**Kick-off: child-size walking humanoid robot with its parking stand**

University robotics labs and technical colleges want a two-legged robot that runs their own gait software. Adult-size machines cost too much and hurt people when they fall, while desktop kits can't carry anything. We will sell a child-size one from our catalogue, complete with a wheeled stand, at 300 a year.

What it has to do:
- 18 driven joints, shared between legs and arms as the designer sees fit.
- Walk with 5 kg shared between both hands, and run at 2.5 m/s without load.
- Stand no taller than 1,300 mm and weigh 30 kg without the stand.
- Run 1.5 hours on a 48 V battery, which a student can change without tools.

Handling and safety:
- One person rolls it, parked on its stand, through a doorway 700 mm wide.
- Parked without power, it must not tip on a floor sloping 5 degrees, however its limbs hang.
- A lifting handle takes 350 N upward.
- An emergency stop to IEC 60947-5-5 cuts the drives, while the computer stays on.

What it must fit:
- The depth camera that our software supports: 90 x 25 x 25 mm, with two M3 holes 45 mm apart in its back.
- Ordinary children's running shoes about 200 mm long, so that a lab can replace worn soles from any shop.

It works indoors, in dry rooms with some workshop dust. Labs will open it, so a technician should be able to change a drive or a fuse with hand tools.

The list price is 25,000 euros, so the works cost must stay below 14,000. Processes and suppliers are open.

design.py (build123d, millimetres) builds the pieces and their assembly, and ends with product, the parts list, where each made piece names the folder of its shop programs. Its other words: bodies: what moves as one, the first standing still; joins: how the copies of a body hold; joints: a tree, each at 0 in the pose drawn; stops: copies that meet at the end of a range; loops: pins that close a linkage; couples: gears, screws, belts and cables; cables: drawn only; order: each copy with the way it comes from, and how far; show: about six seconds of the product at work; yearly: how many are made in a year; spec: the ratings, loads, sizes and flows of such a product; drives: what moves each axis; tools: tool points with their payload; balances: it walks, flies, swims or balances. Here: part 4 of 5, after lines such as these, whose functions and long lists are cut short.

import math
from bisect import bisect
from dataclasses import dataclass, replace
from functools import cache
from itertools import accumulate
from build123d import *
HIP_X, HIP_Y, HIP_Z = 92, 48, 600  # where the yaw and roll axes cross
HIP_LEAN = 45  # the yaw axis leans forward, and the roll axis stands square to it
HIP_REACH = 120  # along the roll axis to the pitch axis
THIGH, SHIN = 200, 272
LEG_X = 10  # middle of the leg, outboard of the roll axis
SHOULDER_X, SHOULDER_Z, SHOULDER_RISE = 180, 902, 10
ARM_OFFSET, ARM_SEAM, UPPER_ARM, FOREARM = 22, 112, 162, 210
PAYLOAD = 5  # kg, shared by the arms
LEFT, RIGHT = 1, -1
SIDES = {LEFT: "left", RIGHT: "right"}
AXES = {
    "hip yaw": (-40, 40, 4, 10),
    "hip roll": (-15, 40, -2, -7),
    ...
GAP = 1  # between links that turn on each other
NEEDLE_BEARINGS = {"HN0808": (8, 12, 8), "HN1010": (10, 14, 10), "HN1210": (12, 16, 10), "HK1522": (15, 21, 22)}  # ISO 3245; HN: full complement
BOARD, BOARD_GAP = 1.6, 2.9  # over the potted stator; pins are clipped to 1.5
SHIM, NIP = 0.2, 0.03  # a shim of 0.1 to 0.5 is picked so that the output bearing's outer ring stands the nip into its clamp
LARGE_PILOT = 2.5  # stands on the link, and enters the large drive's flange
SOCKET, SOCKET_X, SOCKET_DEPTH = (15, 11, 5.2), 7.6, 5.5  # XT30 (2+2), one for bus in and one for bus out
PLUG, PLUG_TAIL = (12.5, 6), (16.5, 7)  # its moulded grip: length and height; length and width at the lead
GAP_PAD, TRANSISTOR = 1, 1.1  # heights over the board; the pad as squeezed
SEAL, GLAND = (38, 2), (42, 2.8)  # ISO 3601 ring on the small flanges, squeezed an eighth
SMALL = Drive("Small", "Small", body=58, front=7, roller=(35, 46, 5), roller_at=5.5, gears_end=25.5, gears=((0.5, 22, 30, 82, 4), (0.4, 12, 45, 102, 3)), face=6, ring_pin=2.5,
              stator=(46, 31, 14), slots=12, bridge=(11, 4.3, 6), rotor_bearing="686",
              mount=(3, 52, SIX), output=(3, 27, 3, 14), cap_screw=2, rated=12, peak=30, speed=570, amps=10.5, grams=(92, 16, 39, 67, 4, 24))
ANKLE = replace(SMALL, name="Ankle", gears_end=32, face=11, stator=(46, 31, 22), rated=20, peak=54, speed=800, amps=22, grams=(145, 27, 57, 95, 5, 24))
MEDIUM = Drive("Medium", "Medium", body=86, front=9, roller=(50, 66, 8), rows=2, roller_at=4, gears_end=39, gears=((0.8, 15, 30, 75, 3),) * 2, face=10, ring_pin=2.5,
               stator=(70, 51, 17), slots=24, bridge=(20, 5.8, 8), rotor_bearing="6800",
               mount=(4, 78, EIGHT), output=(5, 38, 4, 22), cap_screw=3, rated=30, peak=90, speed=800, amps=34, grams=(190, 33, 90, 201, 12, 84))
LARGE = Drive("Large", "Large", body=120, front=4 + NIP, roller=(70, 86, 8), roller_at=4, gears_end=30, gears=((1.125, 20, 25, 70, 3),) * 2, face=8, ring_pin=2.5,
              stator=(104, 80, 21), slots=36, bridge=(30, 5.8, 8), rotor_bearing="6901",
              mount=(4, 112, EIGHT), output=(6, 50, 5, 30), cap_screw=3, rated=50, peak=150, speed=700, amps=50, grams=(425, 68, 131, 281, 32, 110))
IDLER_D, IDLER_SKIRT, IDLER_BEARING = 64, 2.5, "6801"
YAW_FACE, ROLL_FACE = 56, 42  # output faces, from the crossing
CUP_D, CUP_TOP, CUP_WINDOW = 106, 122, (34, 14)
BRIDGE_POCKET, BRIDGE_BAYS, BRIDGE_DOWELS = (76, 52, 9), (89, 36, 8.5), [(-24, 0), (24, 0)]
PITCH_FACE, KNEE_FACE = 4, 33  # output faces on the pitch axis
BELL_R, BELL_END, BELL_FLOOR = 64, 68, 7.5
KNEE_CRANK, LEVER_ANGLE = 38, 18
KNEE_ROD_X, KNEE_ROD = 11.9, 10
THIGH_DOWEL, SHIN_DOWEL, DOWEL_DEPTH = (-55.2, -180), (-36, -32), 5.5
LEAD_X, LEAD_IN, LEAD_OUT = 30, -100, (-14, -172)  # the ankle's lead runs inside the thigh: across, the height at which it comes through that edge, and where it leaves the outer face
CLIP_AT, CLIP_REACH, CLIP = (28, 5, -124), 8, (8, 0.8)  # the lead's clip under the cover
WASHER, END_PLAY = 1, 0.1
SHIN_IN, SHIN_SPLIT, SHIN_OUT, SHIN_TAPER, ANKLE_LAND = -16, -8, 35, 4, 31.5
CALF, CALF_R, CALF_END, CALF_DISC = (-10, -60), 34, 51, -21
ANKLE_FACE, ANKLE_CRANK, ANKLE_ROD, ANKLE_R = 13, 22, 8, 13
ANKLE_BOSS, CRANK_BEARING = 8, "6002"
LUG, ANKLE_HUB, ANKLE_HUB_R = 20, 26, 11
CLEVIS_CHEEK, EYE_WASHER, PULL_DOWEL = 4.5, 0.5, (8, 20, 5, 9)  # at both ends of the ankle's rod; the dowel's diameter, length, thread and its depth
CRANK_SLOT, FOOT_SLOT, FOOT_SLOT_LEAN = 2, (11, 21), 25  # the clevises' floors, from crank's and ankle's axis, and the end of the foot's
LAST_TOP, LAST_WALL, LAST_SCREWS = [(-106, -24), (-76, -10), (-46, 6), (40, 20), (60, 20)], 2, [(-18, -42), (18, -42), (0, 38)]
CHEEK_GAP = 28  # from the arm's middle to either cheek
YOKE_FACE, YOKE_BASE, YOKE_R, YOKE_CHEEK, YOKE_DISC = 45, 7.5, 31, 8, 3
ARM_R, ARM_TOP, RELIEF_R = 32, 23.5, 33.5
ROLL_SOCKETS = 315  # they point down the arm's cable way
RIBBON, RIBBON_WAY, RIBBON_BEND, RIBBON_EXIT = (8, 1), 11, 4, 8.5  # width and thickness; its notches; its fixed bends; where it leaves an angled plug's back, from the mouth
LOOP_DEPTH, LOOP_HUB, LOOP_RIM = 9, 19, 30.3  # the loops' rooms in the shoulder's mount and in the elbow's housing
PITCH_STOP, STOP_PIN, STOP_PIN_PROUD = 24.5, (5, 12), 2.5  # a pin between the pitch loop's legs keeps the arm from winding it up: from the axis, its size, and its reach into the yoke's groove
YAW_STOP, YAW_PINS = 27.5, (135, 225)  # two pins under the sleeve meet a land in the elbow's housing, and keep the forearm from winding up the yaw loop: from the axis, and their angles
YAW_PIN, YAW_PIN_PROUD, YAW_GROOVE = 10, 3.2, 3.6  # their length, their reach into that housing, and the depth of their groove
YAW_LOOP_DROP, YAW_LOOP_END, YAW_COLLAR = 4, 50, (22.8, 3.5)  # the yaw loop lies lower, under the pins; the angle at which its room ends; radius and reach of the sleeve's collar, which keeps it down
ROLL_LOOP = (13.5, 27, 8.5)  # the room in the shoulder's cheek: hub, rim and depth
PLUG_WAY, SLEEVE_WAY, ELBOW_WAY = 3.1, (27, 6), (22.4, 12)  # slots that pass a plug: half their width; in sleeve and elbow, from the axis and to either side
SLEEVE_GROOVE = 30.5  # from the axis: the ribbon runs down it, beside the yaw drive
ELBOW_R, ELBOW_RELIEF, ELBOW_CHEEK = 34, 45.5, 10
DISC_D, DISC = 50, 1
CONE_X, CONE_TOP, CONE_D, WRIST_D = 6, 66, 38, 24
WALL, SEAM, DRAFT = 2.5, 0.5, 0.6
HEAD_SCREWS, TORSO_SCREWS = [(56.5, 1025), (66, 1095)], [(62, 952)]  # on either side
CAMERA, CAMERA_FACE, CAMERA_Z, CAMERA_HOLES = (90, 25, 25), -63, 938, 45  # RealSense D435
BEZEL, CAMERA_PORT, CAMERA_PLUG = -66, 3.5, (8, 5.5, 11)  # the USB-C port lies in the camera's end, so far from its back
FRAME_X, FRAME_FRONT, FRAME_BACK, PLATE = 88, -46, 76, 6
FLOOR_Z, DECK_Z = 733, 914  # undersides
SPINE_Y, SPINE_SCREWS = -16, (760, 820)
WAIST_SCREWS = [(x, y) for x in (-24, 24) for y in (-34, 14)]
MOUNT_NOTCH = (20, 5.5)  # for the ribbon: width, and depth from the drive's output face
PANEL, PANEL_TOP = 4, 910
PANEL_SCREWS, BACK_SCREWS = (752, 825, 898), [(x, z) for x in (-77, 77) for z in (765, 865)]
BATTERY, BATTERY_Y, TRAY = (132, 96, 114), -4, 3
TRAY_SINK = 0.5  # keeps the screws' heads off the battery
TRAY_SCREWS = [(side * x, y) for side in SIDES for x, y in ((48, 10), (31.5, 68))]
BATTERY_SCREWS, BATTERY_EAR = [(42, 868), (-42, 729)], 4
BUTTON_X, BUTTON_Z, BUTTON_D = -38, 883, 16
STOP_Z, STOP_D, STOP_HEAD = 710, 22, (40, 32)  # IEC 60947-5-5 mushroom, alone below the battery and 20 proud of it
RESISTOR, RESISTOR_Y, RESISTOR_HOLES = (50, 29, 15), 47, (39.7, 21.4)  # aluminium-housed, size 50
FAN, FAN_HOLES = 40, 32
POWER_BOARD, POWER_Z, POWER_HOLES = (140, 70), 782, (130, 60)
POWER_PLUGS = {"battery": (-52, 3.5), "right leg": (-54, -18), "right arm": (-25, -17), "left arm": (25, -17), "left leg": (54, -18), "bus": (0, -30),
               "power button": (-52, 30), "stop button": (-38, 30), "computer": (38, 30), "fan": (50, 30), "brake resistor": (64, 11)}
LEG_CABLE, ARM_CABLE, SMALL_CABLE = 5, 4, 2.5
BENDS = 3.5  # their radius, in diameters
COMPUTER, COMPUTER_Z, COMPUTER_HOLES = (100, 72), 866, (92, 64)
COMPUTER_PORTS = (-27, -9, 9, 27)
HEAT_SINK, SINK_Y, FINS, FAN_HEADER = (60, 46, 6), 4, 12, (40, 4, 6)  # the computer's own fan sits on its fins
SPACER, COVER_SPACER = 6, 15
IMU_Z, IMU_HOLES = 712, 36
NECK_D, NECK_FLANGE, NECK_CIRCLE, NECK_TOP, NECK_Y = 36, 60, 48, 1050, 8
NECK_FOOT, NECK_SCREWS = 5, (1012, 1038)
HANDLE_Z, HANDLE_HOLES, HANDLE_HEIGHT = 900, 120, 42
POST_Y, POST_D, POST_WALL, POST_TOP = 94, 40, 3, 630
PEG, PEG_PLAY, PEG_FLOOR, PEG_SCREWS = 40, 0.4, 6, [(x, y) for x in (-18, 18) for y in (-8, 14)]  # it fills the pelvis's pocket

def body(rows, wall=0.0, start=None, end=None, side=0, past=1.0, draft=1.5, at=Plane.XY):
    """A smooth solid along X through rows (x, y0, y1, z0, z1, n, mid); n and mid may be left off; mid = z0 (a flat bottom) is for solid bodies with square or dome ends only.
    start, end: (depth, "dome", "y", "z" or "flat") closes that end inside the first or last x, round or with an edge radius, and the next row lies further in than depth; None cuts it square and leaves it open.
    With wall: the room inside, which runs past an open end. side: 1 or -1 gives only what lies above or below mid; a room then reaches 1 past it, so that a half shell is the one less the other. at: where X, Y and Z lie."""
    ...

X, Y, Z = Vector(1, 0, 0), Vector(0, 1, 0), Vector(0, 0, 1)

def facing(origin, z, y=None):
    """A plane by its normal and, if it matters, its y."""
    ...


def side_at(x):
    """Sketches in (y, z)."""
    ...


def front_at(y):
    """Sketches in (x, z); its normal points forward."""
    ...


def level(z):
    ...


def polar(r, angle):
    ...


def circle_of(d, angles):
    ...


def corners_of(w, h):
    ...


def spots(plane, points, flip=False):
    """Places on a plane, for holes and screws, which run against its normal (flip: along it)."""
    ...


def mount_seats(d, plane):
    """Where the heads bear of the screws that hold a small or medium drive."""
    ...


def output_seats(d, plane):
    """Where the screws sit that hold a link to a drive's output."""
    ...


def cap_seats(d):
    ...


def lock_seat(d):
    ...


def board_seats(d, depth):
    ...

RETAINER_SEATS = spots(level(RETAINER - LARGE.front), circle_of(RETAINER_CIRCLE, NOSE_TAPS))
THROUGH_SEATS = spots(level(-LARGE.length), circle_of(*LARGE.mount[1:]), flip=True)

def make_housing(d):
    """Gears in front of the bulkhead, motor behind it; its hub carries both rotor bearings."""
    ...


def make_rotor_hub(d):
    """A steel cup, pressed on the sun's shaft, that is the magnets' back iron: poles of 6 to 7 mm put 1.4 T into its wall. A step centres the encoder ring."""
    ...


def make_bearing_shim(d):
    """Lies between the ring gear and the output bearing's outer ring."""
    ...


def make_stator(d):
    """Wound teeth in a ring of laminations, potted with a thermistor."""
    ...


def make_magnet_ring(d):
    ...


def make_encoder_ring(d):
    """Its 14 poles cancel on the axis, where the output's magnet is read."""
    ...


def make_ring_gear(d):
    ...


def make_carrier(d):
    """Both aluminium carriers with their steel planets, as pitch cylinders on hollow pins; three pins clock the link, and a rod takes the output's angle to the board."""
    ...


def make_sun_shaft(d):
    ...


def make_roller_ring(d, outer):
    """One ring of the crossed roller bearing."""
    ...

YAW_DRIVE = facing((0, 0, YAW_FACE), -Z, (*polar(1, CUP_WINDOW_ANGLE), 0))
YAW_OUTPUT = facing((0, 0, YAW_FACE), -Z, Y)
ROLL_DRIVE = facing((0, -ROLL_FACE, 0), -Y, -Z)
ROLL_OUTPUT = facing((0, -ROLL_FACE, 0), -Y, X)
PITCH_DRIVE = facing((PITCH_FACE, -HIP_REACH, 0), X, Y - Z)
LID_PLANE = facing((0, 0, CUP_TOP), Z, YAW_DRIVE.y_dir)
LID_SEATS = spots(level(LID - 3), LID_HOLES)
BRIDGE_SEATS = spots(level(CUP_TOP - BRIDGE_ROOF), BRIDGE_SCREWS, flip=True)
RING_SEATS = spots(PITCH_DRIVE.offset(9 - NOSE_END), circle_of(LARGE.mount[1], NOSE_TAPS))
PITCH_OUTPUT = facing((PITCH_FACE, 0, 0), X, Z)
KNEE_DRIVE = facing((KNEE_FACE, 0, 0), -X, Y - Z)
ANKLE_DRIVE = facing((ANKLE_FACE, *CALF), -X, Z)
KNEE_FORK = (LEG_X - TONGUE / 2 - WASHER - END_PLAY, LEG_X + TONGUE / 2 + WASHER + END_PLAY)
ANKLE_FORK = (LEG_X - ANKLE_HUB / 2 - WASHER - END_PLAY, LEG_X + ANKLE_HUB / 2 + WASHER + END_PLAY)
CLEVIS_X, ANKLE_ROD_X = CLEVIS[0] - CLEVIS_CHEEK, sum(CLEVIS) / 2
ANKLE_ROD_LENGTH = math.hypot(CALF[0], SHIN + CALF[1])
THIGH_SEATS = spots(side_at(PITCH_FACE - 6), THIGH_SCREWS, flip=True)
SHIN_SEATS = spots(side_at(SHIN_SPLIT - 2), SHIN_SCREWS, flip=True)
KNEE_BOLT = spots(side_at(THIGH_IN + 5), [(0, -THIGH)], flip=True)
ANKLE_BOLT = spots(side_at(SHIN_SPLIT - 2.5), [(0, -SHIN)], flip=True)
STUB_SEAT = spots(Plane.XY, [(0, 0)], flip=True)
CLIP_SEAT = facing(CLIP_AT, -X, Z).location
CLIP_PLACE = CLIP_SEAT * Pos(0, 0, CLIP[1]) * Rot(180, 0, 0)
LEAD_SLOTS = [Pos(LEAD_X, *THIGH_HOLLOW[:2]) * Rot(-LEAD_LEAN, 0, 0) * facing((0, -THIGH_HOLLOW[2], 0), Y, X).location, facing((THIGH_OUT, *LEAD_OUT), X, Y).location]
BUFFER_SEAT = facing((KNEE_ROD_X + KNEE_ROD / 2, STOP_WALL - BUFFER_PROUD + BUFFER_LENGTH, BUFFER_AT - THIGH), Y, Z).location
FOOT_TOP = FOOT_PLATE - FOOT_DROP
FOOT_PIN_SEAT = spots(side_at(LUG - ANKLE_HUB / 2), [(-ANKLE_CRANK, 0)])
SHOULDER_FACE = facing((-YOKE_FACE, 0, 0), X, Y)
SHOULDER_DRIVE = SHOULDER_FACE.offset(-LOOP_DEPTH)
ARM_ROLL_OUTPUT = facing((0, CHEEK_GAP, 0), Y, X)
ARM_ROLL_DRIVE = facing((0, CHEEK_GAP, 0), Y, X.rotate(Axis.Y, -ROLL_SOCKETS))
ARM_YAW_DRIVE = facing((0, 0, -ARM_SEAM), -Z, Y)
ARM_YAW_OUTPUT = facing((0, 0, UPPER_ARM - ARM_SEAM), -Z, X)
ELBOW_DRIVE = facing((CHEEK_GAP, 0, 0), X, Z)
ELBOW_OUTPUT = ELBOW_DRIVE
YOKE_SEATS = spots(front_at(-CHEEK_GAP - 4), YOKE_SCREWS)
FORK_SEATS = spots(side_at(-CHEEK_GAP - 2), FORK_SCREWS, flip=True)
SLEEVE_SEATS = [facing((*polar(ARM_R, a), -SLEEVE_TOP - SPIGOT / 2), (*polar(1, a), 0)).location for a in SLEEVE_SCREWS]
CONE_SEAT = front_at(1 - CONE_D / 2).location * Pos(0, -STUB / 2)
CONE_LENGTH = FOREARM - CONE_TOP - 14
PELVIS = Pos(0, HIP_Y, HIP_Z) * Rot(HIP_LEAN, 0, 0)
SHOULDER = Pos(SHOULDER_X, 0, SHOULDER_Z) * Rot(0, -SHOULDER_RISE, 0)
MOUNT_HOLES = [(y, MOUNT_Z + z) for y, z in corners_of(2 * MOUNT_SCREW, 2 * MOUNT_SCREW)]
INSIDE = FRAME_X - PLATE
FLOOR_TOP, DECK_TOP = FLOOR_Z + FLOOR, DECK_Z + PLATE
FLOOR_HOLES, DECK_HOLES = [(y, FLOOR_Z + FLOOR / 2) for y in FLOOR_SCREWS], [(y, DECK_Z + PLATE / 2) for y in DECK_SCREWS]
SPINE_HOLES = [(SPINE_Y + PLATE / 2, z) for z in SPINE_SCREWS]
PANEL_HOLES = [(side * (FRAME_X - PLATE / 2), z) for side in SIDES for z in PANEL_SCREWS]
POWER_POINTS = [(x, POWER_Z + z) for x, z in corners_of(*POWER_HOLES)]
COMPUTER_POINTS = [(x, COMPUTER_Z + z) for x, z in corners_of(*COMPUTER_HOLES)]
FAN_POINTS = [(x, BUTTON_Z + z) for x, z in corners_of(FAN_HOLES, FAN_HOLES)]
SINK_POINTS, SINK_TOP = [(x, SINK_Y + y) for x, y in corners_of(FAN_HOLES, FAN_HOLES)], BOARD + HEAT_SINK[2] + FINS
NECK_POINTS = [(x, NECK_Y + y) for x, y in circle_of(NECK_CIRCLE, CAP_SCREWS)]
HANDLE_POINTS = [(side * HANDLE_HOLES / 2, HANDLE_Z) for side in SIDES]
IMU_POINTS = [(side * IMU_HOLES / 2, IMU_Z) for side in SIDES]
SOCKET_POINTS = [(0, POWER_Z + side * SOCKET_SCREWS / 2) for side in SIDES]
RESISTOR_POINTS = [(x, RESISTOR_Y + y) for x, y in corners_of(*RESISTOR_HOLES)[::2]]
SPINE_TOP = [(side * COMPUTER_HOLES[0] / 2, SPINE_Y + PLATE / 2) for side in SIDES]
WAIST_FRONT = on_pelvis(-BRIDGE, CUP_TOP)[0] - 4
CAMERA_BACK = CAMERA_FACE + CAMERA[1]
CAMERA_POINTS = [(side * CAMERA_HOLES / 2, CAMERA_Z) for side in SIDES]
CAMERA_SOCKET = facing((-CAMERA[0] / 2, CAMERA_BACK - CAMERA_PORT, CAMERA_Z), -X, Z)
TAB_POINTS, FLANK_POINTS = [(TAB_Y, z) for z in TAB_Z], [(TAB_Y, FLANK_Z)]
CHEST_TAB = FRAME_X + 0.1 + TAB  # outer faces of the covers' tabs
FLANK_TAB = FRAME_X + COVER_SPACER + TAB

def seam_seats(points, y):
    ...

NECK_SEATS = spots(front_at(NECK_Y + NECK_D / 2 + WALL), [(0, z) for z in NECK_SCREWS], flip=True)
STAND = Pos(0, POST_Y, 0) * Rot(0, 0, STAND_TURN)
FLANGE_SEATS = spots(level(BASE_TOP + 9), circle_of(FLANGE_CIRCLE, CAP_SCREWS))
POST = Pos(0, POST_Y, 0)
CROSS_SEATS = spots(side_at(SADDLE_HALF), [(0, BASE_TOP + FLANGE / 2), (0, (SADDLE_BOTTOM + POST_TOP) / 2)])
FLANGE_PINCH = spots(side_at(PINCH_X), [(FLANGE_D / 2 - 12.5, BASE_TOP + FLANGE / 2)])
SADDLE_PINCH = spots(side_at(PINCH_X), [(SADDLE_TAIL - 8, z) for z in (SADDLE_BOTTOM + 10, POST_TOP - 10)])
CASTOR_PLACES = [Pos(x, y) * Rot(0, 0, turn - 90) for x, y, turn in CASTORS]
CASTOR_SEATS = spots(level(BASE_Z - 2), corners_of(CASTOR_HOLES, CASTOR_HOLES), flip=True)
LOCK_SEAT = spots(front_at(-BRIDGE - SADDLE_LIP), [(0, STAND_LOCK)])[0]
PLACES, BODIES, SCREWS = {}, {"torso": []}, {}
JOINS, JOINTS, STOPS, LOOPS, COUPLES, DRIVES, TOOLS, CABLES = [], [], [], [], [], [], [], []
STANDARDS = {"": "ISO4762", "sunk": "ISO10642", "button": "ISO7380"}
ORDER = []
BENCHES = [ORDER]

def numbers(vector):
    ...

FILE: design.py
class Fitter:
    """Places copies and notes the order. Frames are those of the left side; on the right they are mirrored."""

    def __init__(self, side=LEFT):
        self.side, self.hand, self.sockets = side, SIDES[side], {}

    def place(self, at):
        p, s = Plane(at), self.side
        return Plane((s * p.origin.X, p.origin.Y, p.origin.Z), x_dir=(p.x_dir.X, s * p.x_dir.Y, s * p.x_dir.Z), z_dir=(s * p.z_dir.X, p.z_dir.Y, p.z_dir.Z)).location

    def point(self, at, p=(0, 0, 0)):
        return numbers(self.place(at * Pos(*p)).position)

    def way(self, at, v):
        return numbers(Vector(self.point(at, v)) - Vector(self.point(at)))

    def copy(self, piece, body, at, turn=Location()):
        """turn: how a piece that serves both sides lies on the right."""
        PLACES.setdefault(piece, []).append(self.place(at) * (turn if self.side == RIGHT else Location()))
        name = f"{piece}-{len(PLACES[piece])}"
        BODIES.setdefault(body, []).append(name)
        return name

    def step(self, names, at, *moves):
        """moves: from its place outward, in the frame at."""
        path = [self.way(at, move) for move in moves]
        how = {"from": numbers(Vector(path[0]).normalized()), "travel": round(Vector(path[0]).length)} if len(path) == 1 else {"path": path} if path else {}
        BENCHES[-1].append({"put": names, **how})
        return names

    def put(self, piece, body, at, *moves, turn=Location()):
        return self.step([self.copy(piece, body, at, turn)], at, *moves)[0]

    def screws(self, size, body, at, seats, travel=None):
        """size: "M3x8", "M3x8 sunk" or "M3x8 button"."""
        thread, _, head = size.partition(" ")
        piece, length = f"Screw {size}", float(thread.split("x")[1])
        SCREWS[piece] = f"{STANDARDS[head]} {thread}"
        self.step([self.copy(piece, body, at * seat) for seat in seats], at * seats[0], Z * (travel or length + 25))

    def begin(self):
        """Starts a group that is built aside."""
        BENCHES.append([])

    def finish(self, group, at, *moves):
        steps = BENCHES.pop()
        BENCHES[-1].append({"group": group, "steps": steps})
        self.step(["@" + group], at, *moves)

    def hinge(self, name, on, moves, at, axis, **words):
        JOINTS.append({"name": f"{self.hand} {name}", "type": "hinge", "on": on, "moves": moves, "at": self.point(at), "axis": self.way(at, axis * self.side), **words})

    def angle(self, name):
        return AXES[name][2 if self.side == LEFT else 3]

    def axis(self, name, on, link, at, axis):
        """Lists one of the 18 axes, and gives the next link's body and frame."""
        angle, moves = self.angle(name), f"{self.hand} {link}"
        self.hinge(name, on, moves, at, axis, range=[limit - angle for limit in AXES[name][:2]])
        return moves, at * Rot(*(axis * angle))

    def ball_bearing(self, size, outer_body, inner_body, at, *moves):
        return self.step([self.copy(f"Bearing {size} outer ring", outer_body, at), self.copy(f"Bearing {size} inner ring", inner_body, at)], at, *moves)

    def drive(self, d, axis, fixed, at, moving, out, idler=False, hinge=None):
        """Builds a drive, its housing in the frame at and its output in the frame out, and gives its cap."""
        own, kin, rotor = d.name, d.family, f"{self.hand} {axis} rotor"
        up, down = Z * d.length, Z * -d.length
        self.begin()
        housing = self.put(f"{own} drive housing", fixed, at)
        bearings = [self.ball_bearing(d.rotor_bearing, fixed, rotor, at * Pos(0, 0, -d.gears_end - k * d.ball[2]), up) for k in (2, 1)]
        sun = self.put(f"{own} sun shaft", rotor, at, up)
        hub = self.put(f"{own} rotor hub", rotor, at, down)  # pressed on while the sun's bare face stands on an anvil
        ring, carrier = self.step([self.copy(f"{own} ring gear", fixed, at), self.copy(f"{own} planet carrier", moving, out)], at, up)
        self.put(f"{kin} bearing shim", fixed, at * Pos(0, 0, -d.roller_end - SHIM), up)
        rows = [Pos(0, 0, -k * d.roller[2]) for k in reversed(range(d.rows))]
        races = [self.step([self.copy(f"{kin} output bearing outer ring", fixed, at * row), self.copy(f"{kin} output bearing inner ring", moving, out * row)], at, up) for row in rows]
        flange = self.put(f"{kin} output flange", moving, out, up)
        if d is LARGE:
            self.put("Bearing retainer", fixed, at, up)
            self.screws("M3x8 sunk", fixed, at, RETAINER_SEATS)
        if kin == "Small":
            self.put("Output seal", moving, out * Pos(0, 0, GLAND[1] / 2 - d.roller_at), up)  # greased
        stator = self.put(f"{own} stator", fixed, at, down)
        magnets, target = (self.put(f"{own} {piece}", rotor, at, down) for piece in ("rotor magnets", "rotor encoder ring"))
        magnet = self.put("Output encoder magnet", moving, out * Pos(0, 0, -d.magnet_at), down)
        self.begin()
        board = self.put(f"{kin} driver board", fixed, at * Pos(0, 0, -d.board_at) * Rot(0, 180, 0))
        sockets = [self.put("Drive socket", fixed, at * Pos(k * SOCKET_X, d.socket_y, -d.rear), Z * -10) for k in SIDES]
        self.finish(f"{self.hand} {axis} driver", at, down)
        self.screws("M2x6", fixed, at, board_seats(d, d.rear))
        self.begin()
        cap = self.put("Idler cap" if idler else f"{kin} drive cap", fixed, at * Pos(0, 0, SMALL.rear - d.rear if d is ANKLE else 0))
        gap_pad = self.put("Small gap pad" if kin == "Small" else "Large gap pad", fixed, at * Pos(0, -d.bridge[0], -d.rear - TRANSISTOR - GAP_PAD), Z * 10)
        JOINS.append([gap_pad, cap, "glue"])  # self-adhesive
        self.finish(f"{self.hand} {axis} cap", at, down)
        self.screws(f"M{d.cap_screw}x10", fixed, at, cap_seats(d))
        pressed = [(i, sun) for _, i in bearings] + [(hub, sun)]
        bonded = [(o, housing) for o, _ in bearings + races] + [(flange, races[-1][1]), (ring, housing), (stator, housing), (magnets, hub), (target, hub), (magnet, carrier)]  # with retaining compound
        JOINS.extend([[*pair, "press"] for pair in pressed] + [[*pair, "glue"] for pair in bonded] + [[socket, board, "solder"] for socket in sockets])
        self.sockets[axis] = d, fixed, at
        self.cable(1, *via(fixed, at, ((0, -d.stator[0] / 2 + 2, -d.stator_end - 0.4), Y), ((0, -d.lead_y, 0.4 - d.board_at), Y)), finish="copper")  # three phases and the thermistor's pair, side by side
        self.hinge(f"{axis} rotor", fixed, rotor, at, Z)
        output = next(j for j in JOINTS if j["name"] == f"{self.hand} {hinge or axis}")
        sense = round(Vector(output["axis"]).dot(Vector(JOINTS[-1]["axis"])))
        COUPLES.append({"follows": rotor, "drive": output["name"], "ratio": sense * d.ratio, "between": [sun, carrier], "unit": True})
        DRIVES.append({"joint": f"{self.hand} {axis}", "by": [stator, magnets], "rated": d.rated, "peak": d.peak, "speed": d.speed, "brake": False})
        return cap

    def mounted_drive(self, d, axis, fixed, at, moving, out, travel, plugs=None, **how):
        """A small or medium drive, pushed into its seat from behind and screwed from the front. plugs: those that go in before it is home."""
        cap = self.drive(d, axis, fixed, at, moving, out, **how)
        if plugs:
            self.plug(axis, **plugs)
        self.finish(f"{self.hand} {axis} drive", at, Z * -travel)
        self.screws("M4x10" if d is MEDIUM else "M3x8", fixed, at, mount_seats(d, Plane.XY))
        return cap

    def plug(self, axis, spare=0, flat=(), ways=None):
        """Plugs both leads into a drive and locks them. spare: the socket that takes the terminator; flat: those that take a ribbon; ways: each plug's moves, if it doesn't come straight."""
        d, body, at = self.sockets[axis]
        for k, moves in (ways or dict.fromkeys(SIDES, [Y * 15])).items():
            self.put("Bus terminator" if k == spare else "Ribbon plug" if k in flat else "Bus plug", body, at * Pos(k * SOCKET_X, d.socket_y, -d.rear), *moves)
        self.screws("M3x12 button", body, at, lock_seat(d))

    def pressed(self, piece, body, at, into, move):
        JOINS.append([self.put(piece, body, at, move), into, "press"])

    def cable(self, d, *points, finish="black rubber"):
        CABLES.append({"d": d, "finish": finish, "through": [[body, self.point(at, p), numbers(Vector(self.way(at, way)).normalized())] for body, at, p, way in points]})

    def out_of(self, axis, k):
        """From one (1) or the other (-1) of a drive's plugs."""
        d, body, at = self.sockets[axis]
        return via(body, at, *(((k * SOCKET_X, d.socket_y + PLUG_TAIL[0] + y, -d.rear - PLUG[1] / 2), Y) for y in (0, 2)))

    def into(self, axis, k):
        return backward(self.out_of(axis, k))

    def ribbon(self, axis, k, angled=False):
        """From the end of a ribbon's plug, or from its back."""
        d, body, at = self.sockets[axis]
        y, depth, way = (RIBBON_EXIT, PLUG[1], -Z) if angled else (PLUG[0], PLUG[1] / 2, Y)
        return via(body, at, ((k * SOCKET_X, d.socket_y + y, -d.rear - depth), way))


def via(body, at, *points):
    """Points of a cable on one body, each with its direction."""
    return [(body, at, p, Vector(way)) for p, way in points]


def backward(points):
    return [(body, at, p, -way) for body, at, p, way in points[::-1]]


def wrapped(body, at, r, start, end, z):
    """Points of a ribbon that lies round the z axis, between two angles."""
    steps, sense = math.ceil(abs(end - start) / 30), math.copysign(1, end - start)
    return via(body, at, *(((*polar(r, a), z), (*polar(sense, a + 90), 0)) for a in (start + (end - start) * k / steps for k in range(steps + 1))))


def hairpin(at, z, first, second, turn):
    """A rolling loop: each leg is (body, radius, the angle at which it is held), and they meet in a half circle at the angle turn."""
    (body, r, held), (other, other_r, other_held) = first, second
    half, start = (r - other_r) / 2, 180 * (r < other_r)
    tip = wrapped(body, at * Rot(0, 0, turn) * Pos(r - half, 0), abs(half), start, start + math.copysign(180, half * (turn - held)), z)
    return [*wrapped(body, at, r, held, turn, z), *tip[1:-1], *wrapped(other, at, other_r, turn, other_held, z)]


def routed(body, at, r, *corners):
    """Points of a cable that runs straight from corner to corner, in bends of radius r; the first and last corners only give its direction."""
    points = []
    for a, b, c in zip(*(map(Vector, corners[k:]) for k in range(3))):
        u, v = (b - a).normalized(), (c - b).normalized()
        half = math.radians(u.get_angle(v)) / 2
        points += [(b - u * r * math.tan(half), u), (b + (v - u).normalized() * r * (1 / math.cos(half) - 1), u + v), (b + v * r * math.tan(half), v)]
    return via(body, at, *((tuple(p), way) for p, way in points))


def power_plug(name):
    x, z = POWER_PLUGS[name]
    return via("torso", Pos(x, SPINE_Y - SPACER - BOARD, POWER_Z + z), ((0, 0, 0), -Y), ((0, -12, 0), -Y))


def wire_torso(f):
    def run(*points):
        return via("torso", Location(), *points)

    def computer(port):
        return run(((COMPUTER_PORTS[port], SPINE_Y - SPACER - BOARD - 8, COMPUTER_Z - COMPUTER[1] / 2), Z))

    pad_x, pad_z = POWER_PLUGS["battery"]
    for z, finish in ((POWER_Z + pad_z, "red rubber"), (POWER_Z - pad_z, "black rubber")):
        f.cable(4, *run(((-8, SPINE_Y + PLATE - 2, z), -X), ((pad_x + 12, SPINE_Y + PLATE - 2, z), -X), ((pad_x, SPINE_Y - SPACER, z), (-0.2, -1, 0))), finish=finish)
    f.cable(SMALL_CABLE, *power_plug("computer"), *run(((36, -48, 800), -Z), ((31, -40, 790), (-0.5, 1, 0))), *computer(3))
    f.cable(SMALL_CABLE, *power_plug("bus"), *run(((2, -50, 770), Z)), *computer(2))
    f.cable(SMALL_CABLE, *run(((-6, WAIST_FRONT - 6, IMU_Z + 12), Z), ((-8, -54, 790), (0, 0.4, 1))), *computer(1))
    f.cable(SMALL_CABLE, *via("torso", front_at(SPINE_Y - SPACER).location * Pos(0, COMPUTER_Z), ((FAN / 2, SINK_Y, SINK_TOP + 5), X), ((*FAN_HEADER[:2], BOARD + FAN_HEADER[2]), -Z)))
    camera = -(CAMERA[0] + CAMERA_PLUG[0]) / 2
    f.cable(SMALL_CABLE, *run(((camera, CAMERA_BACK - CAMERA_PORT + CAMERA_PLUG[1] / 2, CAMERA_Z), Y), ((camera, -30, 928), -Z), ((-49, -42, 828), -Z), ((-38, -37, 818), (1, 0.5, 0))), *computer(0))
    for name, start, x in (("power button", (BUTTON_X, FRAME_BACK + PANEL - 26), -64), ("fan", (FAN / 2 - 1, FRAME_BACK - 10), 59)):
        f.cable(SMALL_CABLE, *run(((*start, BUTTON_Z), -Y), ((x, -2, 868), -Y), ((x, -24, 866), -Y), ((POWER_PLUGS[name][0], -48, 826), -Z)), *backward(power_plug(name)))
    f.cable(SMALL_CABLE, *run(((0, FRAME_BACK + PANEL - 30, STOP_Z), -Y), ((-20, 38, 718), (-1, -0.2, 0.4)), ((-38, 14, 728), -Y), ((-38, -42, 728), -Y), ((-39, -58, 750), Z), ((-38, -52, 800), Z)),
            *backward(power_plug("stop button")))
    lug, z = RESISTOR[0] / 2 + 10, DECK_Z - RESISTOR[2] / 2
    for k, start in enumerate(([((lug, RESISTOR_Y, z), X)], [((-lug, RESISTOR_Y, z), -X), ((-lug - 9, RESISTOR_Y - 10, z), -Y), ((-lug, 24, z - 2), X), ((lug - 10, 24, z - 8), (1, 0, -0.3))])):
        x, pin = 63 + 4 * k, (POWER_PLUGS["brake resistor"][0], SPINE_Y - SPACER - BOARD, POWER_Z + POWER_PLUGS["brake resistor"][1] - 5 * k)
        f.cable(SMALL_CABLE, *run(*start, ((x, 2, 878), (0, -1, -0.3)), ((x, -24, 872), (0, -1, -0.3)), ((x, -46 - 4 * k, 815), -Z), ((pin[0], pin[1] - 10, pin[2]), Y), (pin, Y)))


def fit_leg(f):
    sideways, root = Plane.YZ.location, PELVIS * Pos(HIP_X, 0)
    yaw_link, yaw = f.axis("hip yaw", "torso", "yaw bracket", root, Z)
    roll_link, roll = f.axis("hip roll", yaw_link, "roll bracket", yaw, -Y)
    thigh, hip = f.axis("hip pitch", roll_link, "thigh", roll * Pos(0, -HIP_REACH) * Rot(-HIP_LEAN, 0, 0), -X)
    shin, knee = f.axis("knee", thigh, "shin", hip * Pos(0, 0, -THIGH), X)
    foot, ankle = f.axis("ankle", shin, "foot", knee * Pos(0, 0, -SHIN), X)

    # Two parallelograms: each crank keeps the direction of the lever that it works
    knee_crank, knee_rod, ankle_crank, ankle_rod = (f"{f.hand} {name}" for name in ("knee crank", "knee rod", "ankle crank", "ankle rod"))
    knee_out = hip * Rot(f.angle("knee") + LEVER_ANGLE, 0, 0) * facing(KNEE_DRIVE.origin, -X, Z).location
    knee_eye = hip * Pos(KNEE_ROD_X + KNEE_ROD / 2, *polar(KNEE_CRANK, 90 + LEVER_ANGLE + f.angle("knee")))
    ankle_out = knee * Pos(ANKLE_DRIVE.origin) * Rot(f.angle("ankle"), 0, 0) * facing((0, 0, 0), -X, -Y).location
    ankle_eye = knee * Pos(0, *CALF) * Pos(ANKLE_ROD_X, *polar(ANKLE_CRANK, 180 + f.angle("ankle"))) * Rot(math.degrees(math.asin(-CALF[0] / ANKLE_ROD_LENGTH)), 0, 0)
    for name, on, lever, out, eye, length in (("knee", thigh, shin, knee_out, knee_eye, THIGH), ("ankle", shin, foot, ankle_out, ankle_eye, ANKLE_ROD_LENGTH)):
        f.hinge(f"{name} crank", on, f"{f.hand} {name} crank", out, -Z)
        f.hinge(f"{name} rod", f"{f.hand} {name} crank", f"{f.hand} {name} rod", eye, X)
        LOOPS.append({"between": [f"{f.hand} {name} rod", lever], "at": f.point(eye, (0, 0, -length)), "axis": f.way(eye, X)})

    f.mounted_drive(MEDIUM, "hip yaw", "torso", root * YAW_DRIVE.location, yaw_link, yaw * YAW_OUTPUT.location, 80)
    f.plug("hip yaw")
    lid = root * LID_PLANE.location
    f.put("Hip lid", "torso", lid, Z * 20)
    f.screws("M3x8", "torso", lid, LID_SEATS)
    f.put("Yaw bracket", yaw_link, yaw, Z * -20)
    f.screws("M5x20", yaw_link, yaw, output_seats(MEDIUM, YAW_OUTPUT))
    f.mounted_drive(MEDIUM, "hip roll", yaw_link, yaw * ROLL_DRIVE.location, roll_link, roll * ROLL_OUTPUT.location, 110)
    f.put("Roll bracket", roll_link, roll, Y * -30, turn=Rot(0, 180, 0))
    f.screws("M5x20", roll_link, roll, output_seats(MEDIUM, ROLL_OUTPUT), 170)
    f.drive(LARGE, "hip pitch", roll_link, roll * PITCH_DRIVE.location, thigh, hip * PITCH_OUTPUT.location)
    f.plug("hip pitch")
    f.finish(f"{f.hand} hip pitch drive", roll, X * -23, Y * -150)
    f.screws("M4x16", roll_link, roll, RING_SEATS)
    f.plug("hip roll")

    f.begin()
    outer_half = f.put(f"Thigh {f.hand}", thigh, hip)
    f.pressed("Needle bearing HN1210", thigh, hip * side_at(PITCH_FACE + (BELL_FLOOR - LARGE_PILOT) / 2).location, outer_half, Z * -20)
    JOINS.append([f.put("Knee thrust washer", thigh, knee * side_at(KNEE_FORK[1] - WASHER).location, Z * -45), outer_half, "glue"])
    f.pressed("Cover dowel", thigh, hip * facing((PITCH_FACE + DOWEL_DEPTH, *THIGH_DOWEL), -X).location, outer_half, Z * 20)
    buffer = f.put("Knee buffer", thigh, hip * BUFFER_SEAT, Z * 25)
    JOINS.append([buffer, outer_half, "glue"])
    JOINS.extend([f.put("Cable sleeve", thigh, hip * slot, Z * 15), outer_half, "glue"] for slot in LEAD_SLOTS)
    f.finish(f"{f.hand} thigh with bearing", hip, X * 40)
    f.screws("M6x20 sunk", thigh, hip, output_seats(LARGE, PITCH_OUTPUT), 90)

    f.begin()
    bone, lever = f.put(f"Shin {f.hand}", shin, knee), knee_eye * Pos(0, 0, -THIGH) * sideways
    STOPS.extend({"joint": f"{f.hand} knee", "at": end - f.angle("knee"), "between": [bone, buffer]} for end in AXES["knee"][:2])
    f.pressed("Needle bearing HK1522", shin, knee * side_at(LEG_X).location, bone, Z * 60)
    f.pressed("Needle bearing HN1010", shin, lever, bone, Z * 40)
    f.begin()
    rod = f.put("Knee rod", knee_rod, knee_eye)
    f.pressed("Needle bearing HN1210", knee_rod, knee_eye * sideways, rod, Z * 20)
    f.finish(f"{f.hand} knee rod with bearing", knee_eye, Z * 40)
    f.pressed("Knee lever pin", knee_rod, lever, rod, Z * 40)
    f.mounted_drive(ANKLE, "ankle", shin, knee * ANKLE_DRIVE.location, ankle_crank, ankle_out, 50, hinge="ankle crank")
    f.put("Ankle pin", shin, ankle * Pos(LEG_X, 0) * sideways, Z * -45)
    f.put("Ankle thrust washer", shin, ankle * side_at(ANKLE_FORK[1] - WASHER).location, Z * -45)

    # Rod, crank and foot are pinned together under the press, and go into the shin as one
    def pin_eye(z, body, clevis):
        eye = ankle_eye * Pos(0, 0, z)
        f.step([f.copy("Rod thrust washer", body, eye * side_at(k * (ANKLE_ROD + EYE_WASHER + END_PLAY) / 2).location) for k in SIDES], eye * Rot(-FOOT_SLOT_LEAN, 0, 0), Y * -25)
        f.pressed("Ankle rod pin", body, eye * side_at(CLEVIS_X - ANKLE_ROD_X).location, clevis, Z * -30)

    f.begin()
    rod = f.put("Ankle rod", ankle_rod, ankle_eye)
    for z in (0, -ANKLE_ROD_LENGTH):
        f.pressed("Needle bearing HN0808", ankle_rod, ankle_eye * Pos(0, 0, z) * sideways, rod, Z * 20)
    crank = f.put("Ankle crank", ankle_crank, ankle_out, Y * -40)
    pin_eye(0, ankle_crank, crank)
    f.begin()
    sole = f.put(f"Foot {f.hand}", foot, ankle * Pos(LEG_X, 0))
    for k in SIDES:
        f.pressed("Needle bearing HN1210", foot, ankle * side_at(LEG_X + k * (ANKLE_HUB - NEEDLE_BEARINGS["HN1210"][2]) / 2).location, sole, Z * k * 40)
    last = f.put("Foot last", foot, ankle * Pos(LEG_X, 0), Z * 60)
    f.screws("M3x6", foot, ankle * Pos(LEG_X, 0), spots(level(FOOT_TOP + LAST_WALL), LAST_SCREWS), 70)
    f.finish(f"{f.hand} foot with bearings", ankle * Rot(-FOOT_SLOT_LEAN, 0, 0), Y * 25, Y * 25 + Z * -40)
    pin_eye(-ANKLE_ROD_LENGTH, foot, sole)
    f.screws("M5x12", foot, ankle * Pos(LEG_X, 0), FOOT_PIN_SEAT)
    f.finish(f"{f.hand} ankle linkage", knee, X * -70)
    f.screws("M3x16", ankle_crank, ankle_out, output_seats(ANKLE, Plane.XY))
    f.put("Ankle thrust washer", shin, ankle * side_at(ANKLE_FORK[0]).location, Z * -30)
    outer, inner = f.ball_bearing(CRANK_BEARING, shin, ankle_crank, knee * facing((SHIN_SPLIT, *CALF), -X).location, Z * 20)
    JOINS.append([inner, crank, "glue"])  # retaining compound
    f.pressed("Cover dowel", shin, knee * facing((SHIN_SPLIT + DOWEL_DEPTH, *SHIN_DOWEL), -X).location, bone, Z * 20)
    JOINS.append([outer, f.put(f"Shin cover {f.hand}", shin, knee, X * -30), "glue"])  # weak retaining compound: the ring can't creep, and the cover still draws off
    f.screws("M3x8", shin, knee, SHIN_SEATS)
    f.screws("M4x45", shin, knee, ANKLE_BOLT)
    f.finish(f"{f.hand} lower leg", hip, Z * -260)
    f.put("Knee pin", thigh, knee * Pos(LEG_X, 0) * sideways, Z * -45)

    # The rod now hangs on the lever, and a rigging pin from the open side sets its eye where the crank's pin arrives
    f.drive(LARGE, "knee", thigh, hip * KNEE_DRIVE.location, knee_crank, knee_out, hinge="knee crank")
    f.begin()
    f.put("Knee crank", knee_crank, knee_out)
    f.put("Knee crank stub", knee_crank, knee_out, Z * 20)
    f.screws("M6x12 sunk", knee_crank, knee_out, STUB_SEAT)
    f.finish(f"{f.hand} knee crank with stub", knee_out, Z * 20)
    f.screws("M6x20 sunk", knee_crank, knee_out, output_seats(LARGE, Plane.XY))
    f.finish(f"{f.hand} knee drive", hip, X * 80)
    f.screws("M4x55", thigh, hip * KNEE_DRIVE.location, THROUGH_SEATS)
    f.put("Cable clip", thigh, hip * CLIP_PLACE, Z * -40, turn=Rot(0, 0, 180))
    f.screws("M3x6", thigh, hip * CLIP_SEAT, [Pos(0, 0, CLIP[1])], 45)
    f.put("Knee thrust washer", thigh, knee * side_at(KNEE_FORK[0]).location, Z * -30)
    f.put(f"Thigh cover {f.hand}", thigh, hip, X * -30, Z * -60)
    f.screws("M3x12", thigh, hip, THIGH_SEATS)
    f.screws("M5x50", thigh, hip, KNEE_BOLT)
    f.plug("knee")
    f.plug("ankle", spare=1)
    f.put("Shoe sole", foot, ankle * Pos(LEG_X, 0), Z * -40)
    upper = f.copy("Shoe upper", foot, ankle * Pos(LEG_X, 0))
    ORDER.append({"put": [upper], "in_place": "tied"})
    JOINS.append([upper, last, "tie"])  # the shoe is one piece, pulled on and closed by its dial lace

    # The leg's branch of the bus, from drive to drive, with slack for each joint's range
    f.cable(LEG_CABLE, *power_plug("left leg"), *via("torso", Location(), ((46, -58, 735), (0, 0, -1)), ((36, -72, 662), (0.2, -0.3, -1))), *f.into("hip yaw", -1))
    f.cable(LEG_CABLE, *f.out_of("hip yaw", 1), *via("torso", root, ((-35, -68, 96), (-0.6, 0.2, -0.9)), ((-57, -39, 49), (-0.4, 0.8, -0.7))),
            *via(yaw_link, yaw, ((-53, 6, -28), (0.1, 0.1, -1.1)), ((-38, 13, -69), (0.8, 0.2, -0.7)), ((-16, 18, -75), (1.1, 0.2, 0.2))), *f.into("hip roll", -1))
    f.cable(LEG_CABLE, *f.out_of("hip roll", 1), *via(yaw_link, yaw, ((2, -6, -70), (-0.3, -1, -0.2))), *f.into("hip pitch", 1))
    f.cable(LEG_CABLE, *f.out_of("hip pitch", -1), *via(roll_link, roll, ((-34, -52, -74), (1, -0.1, -0.5))),
            *via(thigh, hip, ((62, 86, -58), (1, -0.1, -0.4))), *f.into("knee", 1))
    # The ankle's lead runs down inside the thigh, clipped beside the rod's plane, and comes out next to the knee's axis
    held = CLIP_PLACE * Pos(CLIP_REACH, 0, LEG_CABLE / 2 + CLIP[1] + 0.1)
    (x, y, _), (out_y, out_z) = held.position, LEAD_OUT
    run = [(94.5, 40, -51), (94.5, 56, -67), (28.5, 33.8, -89), (x, y, -110), (x, y, -134), (x, out_y, out_z + 5), (x + 10, out_y, out_z - 4)]
    f.cable(LEG_CABLE, *f.out_of("knee", -1), *routed(thigh, hip, BENDS * LEG_CABLE, *run), *via(thigh, hip, ((67, -9, 4 - THIGH), (0.6, 0.5, -0.6))), *f.into("ankle", -1))

def fit_arm(f):
    yoke_link, yoke = f.axis("shoulder pitch", "torso", "shoulder yoke", SHOULDER, -X)
    upper_arm, shoulder = f.axis("shoulder roll", yoke_link, "upper arm", yoke * Rot(0, SHOULDER_RISE, 0), -Y)
    sleeve = shoulder * Pos(ARM_OFFSET, 0)
    elbow_link, elbow = f.axis("arm yaw", upper_arm, "elbow housing", sleeve * Pos(0, 0, -UPPER_ARM), Z)
    forearm, fork = f.axis("elbow", elbow_link, "forearm", elbow, -X)
    pitch, face = SHOULDER * SHOULDER_DRIVE.location, SHOULDER * SHOULDER_FACE.location

    f.begin()
    mount = f.put("Shoulder mount", "torso", face, turn=Rot(0, 0, 180))
    f.pressed("Stop pin", "torso", face * Pos(0, PITCH_STOP, STOP_PIN_PROUD - STOP_PIN[1]), mount, Z * 20)
    f.mounted_drive(SMALL, "shoulder pitch", "torso", pitch, yoke_link, yoke * SHOULDER_DRIVE.location, 70)
    f.plug("shoulder pitch", flat=[-1])
    f.put("Side plate", "torso", Pos(FRAME_X - PLATE / 2, 0), X.rotate(Axis.Y, -SHOULDER_RISE) * -40)
    f.screws("M4x12", "torso", Location(), spots(side_at(INSIDE), MOUNT_HOLES, flip=True))
    f.finish(f"{f.hand} side of the frame", Location(), X * 40)
    f.screws("M4x16", "torso", Location(), spots(side_at(FRAME_X), FLOOR_HOLES))
    f.screws("M3x12", "torso", Location(), spots(side_at(FRAME_X), DECK_HOLES + SPINE_HOLES))
    yield  # the covers go on before the arm

    def cheek(piece, body, at, seat, cap, carrier, **how):
        outer, inner = f.ball_bearing(IDLER_BEARING, body, carrier, at * seat.location, Z * 15)
        JOINS.append([inner, cap, "glue"])  # retaining compound
        JOINS.append([outer, f.put(piece, body, at, seat.z_dir * 20, **how), "glue"])  # weak retaining compound

    f.begin()
    f.put(f"Shoulder {f.hand}", upper_arm, shoulder)
    cap = f.mounted_drive(SMALL, "shoulder roll", upper_arm, shoulder * ARM_ROLL_DRIVE.location, yoke_link, yoke * ARM_ROLL_OUTPUT.location, 75, idler=True)
    upper_steps = BENCHES.pop()
    f.put("Shoulder yoke", yoke_link, yoke, X * 30, turn=Rot(0, 180, 0))
    f.screws("M3x16", yoke_link, yoke, output_seats(SMALL, SHOULDER_DRIVE), 90)
    BENCHES.append(upper_steps)
    f.finish(f"{f.hand} shoulder", yoke, Y * -6, X * 100)
    f.screws("M3x16", yoke_link, yoke, output_seats(SMALL, ARM_ROLL_OUTPUT))
    down = Vector(*polar(50, ROLL_SOCKETS - 180))
    f.plug("shoulder roll", flat=SIDES, ways={1: [Y * (SOCKET_DEPTH + 0.2), down], -1: [Y * 16, down]})
    cheek("Shoulder cheek", yoke_link, yoke, front_at(-CHEEK_GAP), cap, upper_arm, turn=Rot(0, 180, 0))
    f.screws("M3x10", yoke_link, yoke, YOKE_SEATS)

    f.begin()
    shell = f.put("Arm sleeve", upper_arm, sleeve)
    for at in circle_of(2 * YAW_STOP, YAW_PINS):
        f.pressed("Yaw stop pin", upper_arm, sleeve * Pos(*at, -ARM_SEAM - YAW_PIN_PROUD), shell, Z * -20)
    f.mounted_drive(SMALL, "arm yaw", upper_arm, sleeve * ARM_YAW_DRIVE.location, elbow_link, elbow * ARM_YAW_OUTPUT.location, 90)
    f.plug("arm yaw", flat=SIDES)
    f.put("Elbow housing", elbow_link, elbow, Z * -20, turn=Rot(0, 0, 180))
    f.screws("M3x16", elbow_link, elbow, output_seats(SMALL, ARM_YAW_OUTPUT), 105)
    cap = f.mounted_drive(SMALL, "elbow", elbow_link, elbow * ELBOW_DRIVE.location, forearm, fork * ELBOW_OUTPUT.location, 70, plugs=dict(spare=-1, flat=[1]), idler=True)
    arm = f.put(f"Forearm fork {f.hand}", forearm, fork, X * 6, Z * -80)
    f.screws("M3x16", forearm, fork, output_seats(SMALL, ELBOW_OUTPUT))
    JOINS.append([f.put("Elbow disc", forearm, fork * ELBOW_OUTPUT.offset(ELBOW_CHEEK - DISC).location, Z * 10), arm, "glue"])  # adhesive film, peeled off for service
    cheek(f"Elbow cheek {f.hand}", forearm, fork, facing((-CHEEK_GAP, 0, 0), -X), cap, elbow_link)
    f.screws("M3x8", forearm, fork, FORK_SEATS, 20)
    cone = fork * Pos(CONE_X, 0, -CONE_TOP)
    f.put("Forearm", forearm, cone, Z * -25)
    f.screws("M3x10 sunk", forearm, cone, [CONE_SEAT])
    f.put("Hand stud", forearm, cone * Pos(0, 0, 16 - CONE_LENGTH), Z * -25)
    hand = f.put("Ball hand", forearm, fork * Pos(CONE_X, 0, -FOREARM), Z * -25)
    f.finish(f"{f.hand} arm", sleeve, Z * -20)
    for seat in SLEEVE_SEATS:
        f.screws("M3x8 sunk", upper_arm, sleeve, [seat], 14)
    TOOLS.append({"on": hand, "at": f.point(fork, (CONE_X, 0, -FOREARM)), "payload_kg": PAYLOAD / 2})

    # The arm's branch of the bus stays inside; the ribbon is folded and bonded where it enters and leaves a loop
    feed = [(25, -35, 765), (25, -51, 765), (48, -51, 790), (76, -36, 840), (76, 60, 840), (78.9, 60, 876.5), (78.9, 34, 876.5)]
    f.cable(ARM_CABLE, *power_plug("left arm"), *routed("torso", Location(), BENDS * ARM_CABLE, *feed), *f.into("shoulder pitch", 1))
    thick, bend = RIBBON[1], RIBBON_BEND
    lift = thick / 2 + 0.1
    inner, outer, middle = LOOP_HUB + lift, LOOP_RIM - lift, (LOOP_DEPTH - GAP) / 2
    share = inner / (inner + outer)  # of a joint's turn, by which its loop moves

    pitched, rolled, yawed = -f.angle("shoulder pitch"), f.angle("shoulder roll"), f.angle("arm yaw")
    cheek_room = yoke * Rot(0, SHOULDER_RISE, 0) * front_at(-CHEEK_GAP).location
    side, back = ARM_R + lift + 0.1, -SMALL.rear - PLUG[1] / 2
    f.cable(thick, *f.ribbon("shoulder pitch", -1),
            *routed("torso", pitch, bend, (-SOCKET_X, 0, back), (-SOCKET_X, side, back), (0, side, -MOUNT_NOTCH[1]), (0, outer, 0)), *via("torso", pitch, ((-0.4, outer + 0.4, -0.5), (-0.2, -0.3, 1))),
            *hairpin(pitch, middle, ("torso", outer, 101), (yoke_link, inner, pitched - 73), 175 + share * pitched),
            *routed(yoke_link, yoke, bend, (-YOKE_FACE - 1, -inner - 0.3, 0), (2 - YOKE_FACE, -inner - 0.3, 0), (YOKE_BASE + 2 - YOKE_FACE, -CHEEK_GAP - 2, 0), (0, -CHEEK_GAP - 2, 0)),
            *hairpin(cheek_room, ROLL_LOOP[2] / 2, (yoke_link, ROLL_LOOP[0] + lift, 240), (upper_arm, ROLL_LOOP[1] - lift, ROLL_SOCKETS + rolled - 3), 365 + 0.65 * rolled),
            *backward(f.ribbon("shoulder roll", -1, angled=True)))
    over = SMALL.length - ARM_SEAM + bend  # above the yaw drive's cap
    exit_y = SMALL.socket_y + RIBBON_EXIT
    f.cable(thick, *f.ribbon("shoulder roll", 1),
            *via(upper_arm, sleeve, ((SOCKET_X, -20, -28), -Z), ((SOCKET_X, -20, over + 6), -Z), ((SOCKET_X, -14, over), Y), ((SOCKET_X, exit_y - 6, over), Y)), *backward(f.ribbon("arm yaw", -1, angled=True)))
    groove, slot, seat = SLEEVE_GROOVE - lift, SLEEVE_WAY[0] - PLUG_WAY + lift, SMALL.front - ARM_SEAM
    top, flank = UPPER_ARM - ARM_SEAM - YAW_LOOP_DROP, -sum((ELBOW_WAY[0], PLUG_WAY)) + lift
    f.cable(thick, *f.ribbon("arm yaw", 1, angled=True), *via(upper_arm, sleeve, ((-SOCKET_X, exit_y - 6, over), -Y)),
            *routed(upper_arm, sleeve, bend, (0, 0, over), (0, -groove, over), (0, -groove, seat + 0.6), (0, -slot, GAP - ARM_SEAM), (0, -slot, -ARM_SEAM - YAW_LOOP_DROP)),
            *via(upper_arm, sleeve, ((-2.5, 0.6 - slot, -ARM_SEAM - YAW_LOOP_DROP - 1), (-1, 0.4, -0.9))),
            *hairpin(elbow, top - middle, (upper_arm, inner, 225 - yawed), (elbow_link, outer, 138), 90 - share * yawed),
            *routed(elbow_link, elbow, bend, (flank, 20, top - middle), (flank, 9, top - middle), (flank, 9, 0)), *backward(f.ribbon("elbow", 1)))


def fit_stand(f):
    f.put("Stand base", "torso", STAND)
    for place in CASTOR_PLACES:
        at = STAND * place
        f.step([f.copy("Castor fork", "torso", at), f.copy("Castor wheel", "torso", at)], at, Z * -20)
        f.screws("M5x12", "torso", at, CASTOR_SEATS)

    def clamp(piece, at, way, cross, pinches):
        JOINS.append([f.put(piece, "torso", at, way * 50), post, "clamp"])
        f.screws("M6x55", "torso", POST, [cross], 90)
        f.screws("M6x35", "torso", POST, pinches)

    f.begin()  # the flange is pinched onto the post before it is bolted down
    post = f.put("Stand post", "torso", POST)
    clamp("Stand flange", POST, -Z, CROSS_SEATS[0], FLANGE_PINCH)
    f.finish("column", POST, Z * 20)
    f.screws("M6x20", "torso", POST, FLANGE_SEATS)
    clamp("Stand saddle", Location(), Z, CROSS_SEATS[1], SADDLE_PINCH)
    f.pressed("Post plug", "torso", POST * Pos(0, 0, POST_TOP), post, Z * 20)
    peg = PELVIS * Pos(0, 0, YAW_FACE + GAP)
    f.put("Stand peg", "torso", peg, Z * 70)
    f.screws("M6x16", "torso", peg, spots(level(PEG_FLOOR), PEG_SCREWS), 70)


def fit_robot():
    f, sides, here = Fitter(), [Fitter(side) for side in SIDES], Location()

    def put(piece, *moves, at=here):
        return f.put(piece, "torso", at, *moves)

    def screws(size, plane, points, flip=False, travel=None):
        f.screws(size, "torso", here, spots(plane, points, flip), travel)

    pelvis = put("Pelvis", at=PELVIS)
    for fitter in sides:
        fit_leg(fitter)
    for at in spots(level(CUP_TOP - DOWEL_DEPTH), BRIDGE_DOWELS):
        f.pressed("Cover dowel", "torso", PELVIS * at, pelvis, Z * 20)
    f.step([f.copy("Waist block", "torso", here)], PELVIS, Z * 30)
    f.screws("M6x20", "torso", PELVIS, BRIDGE_SEATS, 80)
    put("Inertial unit", Z * 20, at=front_at(WAIST_FRONT).location * Pos(0, IMU_Z))
    screws("M3x8", front_at(WAIST_FRONT - 3), IMU_POINTS)
    put("Floor plate", Z * 20)
    screws("M5x16 sunk", level(FLOOR_TOP), WAIST_SCREWS)
    put("Spine plate", Z * 20)
    put("Battery socket", Y * 30)
    screws("M3x8 button", front_at(BATTERY_Y - TRAY), SOCKET_POINTS, True)
    tray = put("Battery tray", Y * 100)
    screws("M3x8 sunk", level(FLOOR_TOP + TRAY - TRAY_SINK), TRAY_SCREWS, travel=90)
    f.begin()
    put("Deck plate")
    put("Neck", Z * 20, at=Pos(0, NECK_Y, DECK_TOP))
    screws("M4x10", level(DECK_TOP + NECK_FOOT), NECK_POINTS)
    put("Brake resistor", Z * -20)
    screws("M3x8", level(DECK_Z - 2), RESISTOR_POINTS, True)
    f.finish("deck", here, Z * 20)
    screws("M3x12 sunk", level(DECK_TOP), SPINE_TOP)
    arms = [fit_arm(fitter) for fitter in sides]
    for arm in arms:
        next(arm)
    boards = front_at(SPINE_Y - SPACER)
    for piece, z, points in (("Power board", POWER_Z, POWER_POINTS), ("Computer", COMPUTER_Z, COMPUTER_POINTS)):
        f.step([f.copy("Board standoff", "torso", at) for at in spots(front_at(SPINE_Y), points)], here, Y * -40)
        put(piece, Z * 40, at=boards.location * Pos(0, z))
        screws("M3x6", boards.offset(BOARD), points)
    cooler = boards.location * Pos(0, COMPUTER_Z + SINK_Y, SINK_TOP)
    put("Fan", Z * 20, at=cooler)  # blows into the fins; the one on the back panel draws the warm air out, and fresh air rises from the open waist
    f.screws("M3x16", "torso", cooler, spots(level(10), corners_of(FAN_HOLES, FAN_HOLES)))
    f.begin()
    panel = put("Back panel")
    for at in spots(front_at(FRAME_BACK), BATTERY_SCREWS):
        f.pressed("Clinch nut", "torso", at, panel, Z * 10)
    put("Fan", Z * 20, at=front_at(FRAME_BACK).location * Pos(0, BUTTON_Z))
    screws("M3x14", front_at(FRAME_BACK - 10), FAN_POINTS)
    for piece, nut, spot in (("Stop button", "Stop button nut", (0, STOP_Z)), ("Power button", "Button nut", (BUTTON_X, BUTTON_Z))):
        put(piece, Z * 40, at=spots(front_at(FRAME_BACK + PANEL), [spot], flip=True)[0])
        put(nut, Z * 40, at=spots(front_at(FRAME_BACK), [spot])[0])
    put("Handle", Z * 20, at=facing((0, FRAME_BACK + PANEL, HANDLE_Z), Y, Z).location)
    screws("M5x12", front_at(FRAME_BACK), HANDLE_POINTS)
    f.finish("switch panel", here, Y * 40)
    screws("M3x10 sunk", front_at(FRAME_BACK + PANEL), PANEL_HOLES, True)
    wire_torso(f)

    def with_inserts(piece, points):
        f.begin()
        shell = put(piece)
        for seat in seam_seats(points, 0):
            f.pressed("Insert", "torso", seat, shell, Z * 15)  # knurled and melted in

    for fitter in sides:
        fitter.put("Cover standoff", "torso", spots(side_at(FRAME_X), FLANK_POINTS)[0], Z * 30)
    put("Back cover", Y * 130)
    screws("M3x6", front_at(FRAME_BACK + PANEL + WALL), BACK_SCREWS, True)
    with_inserts("Front cover", TORSO_SCREWS)
    camera = put("Depth camera", Y * -40)
    f.step([f.copy("Washer M3", "torso", at) for at in spots(front_at(CAMERA_BACK + WALL), CAMERA_POINTS, flip=True)], here, Y * 20)
    screws("M3x6", front_at(CAMERA_BACK + WALL + 0.5), CAMERA_POINTS, True)  # the camera takes 3 mm of thread at most
    JOINS.append([put("Camera plug", Z * 7, X * -30, at=CAMERA_SOCKET.location), camera, "press"])  # held by the socket's springs
    f.finish("front cover with camera", here, Y * -120)
    f.screws("M3x8", "torso", here, seam_seats(TORSO_SCREWS, 3), 100)
    for fitter in sides:
        fitter.screws("M3x6", "torso", here, spots(side_at(FLANK_TAB), FLANK_POINTS))
    put("Chest cover", Y * -90)  # the hatch to the fuses and the computer's ports; the camera is plugged in before it is shut
    for fitter in sides:
        fitter.screws("M3x8", "torso", here, spots(side_at(CHEST_TAB), TAB_POINTS), 45)
    put("Head shell", Y * 60)
    f.screws("M4x10", "torso", here, NECK_SEATS, 60)
    with_inserts("Face shell", HEAD_SCREWS)
    f.finish("face", here, Y * -60 + Z * 12)
    f.screws("M3x8", "torso", here, seam_seats(HEAD_SCREWS, 3), 90)
    for arm in arms:
        next(arm, None)
    JOINS.append([put("Battery", Y * 110), tray, "snap"])  # the catches are sprung inside the pack
    for at in spots(front_at(FRAME_BACK + PANEL + BATTERY_EAR), BATTERY_SCREWS, flip=True):
        put("Battery screw", Z * 20, at=at)
    robot = {"group": "robot", "steps": ORDER[:]}
    ORDER.clear()
    fit_stand(f)
    ORDER.append(robot)
    f.step(["@robot"], PELVIS, Z * 300)
    put("Stand lock screw", Z * 30, at=PELVIS * LOCK_SEAT)  # with it out, the robot lifts off


fit_robot()


def copies(piece, shape):
    return [place * shape for place in PLACES[piece]]


if __name__ == "__main__":
    assembly = Compound(children=[
        *copies("Small drive housing", make_housing(SMALL)),  # Small drive housing
        *copies("Small rotor hub", make_rotor_hub(SMALL)),  # Small rotor hub
        *copies("Small stator", make_stator(SMALL)),  # Small stator
        *copies("Small rotor magnets", make_magnet_ring(SMALL)),  # Small rotor magnets
        *copies("Small rotor encoder ring", make_encoder_ring(SMALL)),  # Small rotor encoder ring
        *copies("Small planet carrier", make_carrier(SMALL)),  # Small planet carrier
        *copies("Small sun shaft", make_sun_shaft(SMALL)),  # Small sun shaft
        *copies("Small ring gear", make_ring_gear(SMALL)),  # Small ring gear
        *copies("Small output bearing outer ring", make_roller_ring(SMALL, outer=True)),  # Small output bearing outer ring
        *copies("Small output bearing inner ring", make_roller_ring(SMALL, outer=False)),  # Small output bearing inner ring
        *copies("Small bearing shim", make_bearing_shim(SMALL)),  # Small bearing shim
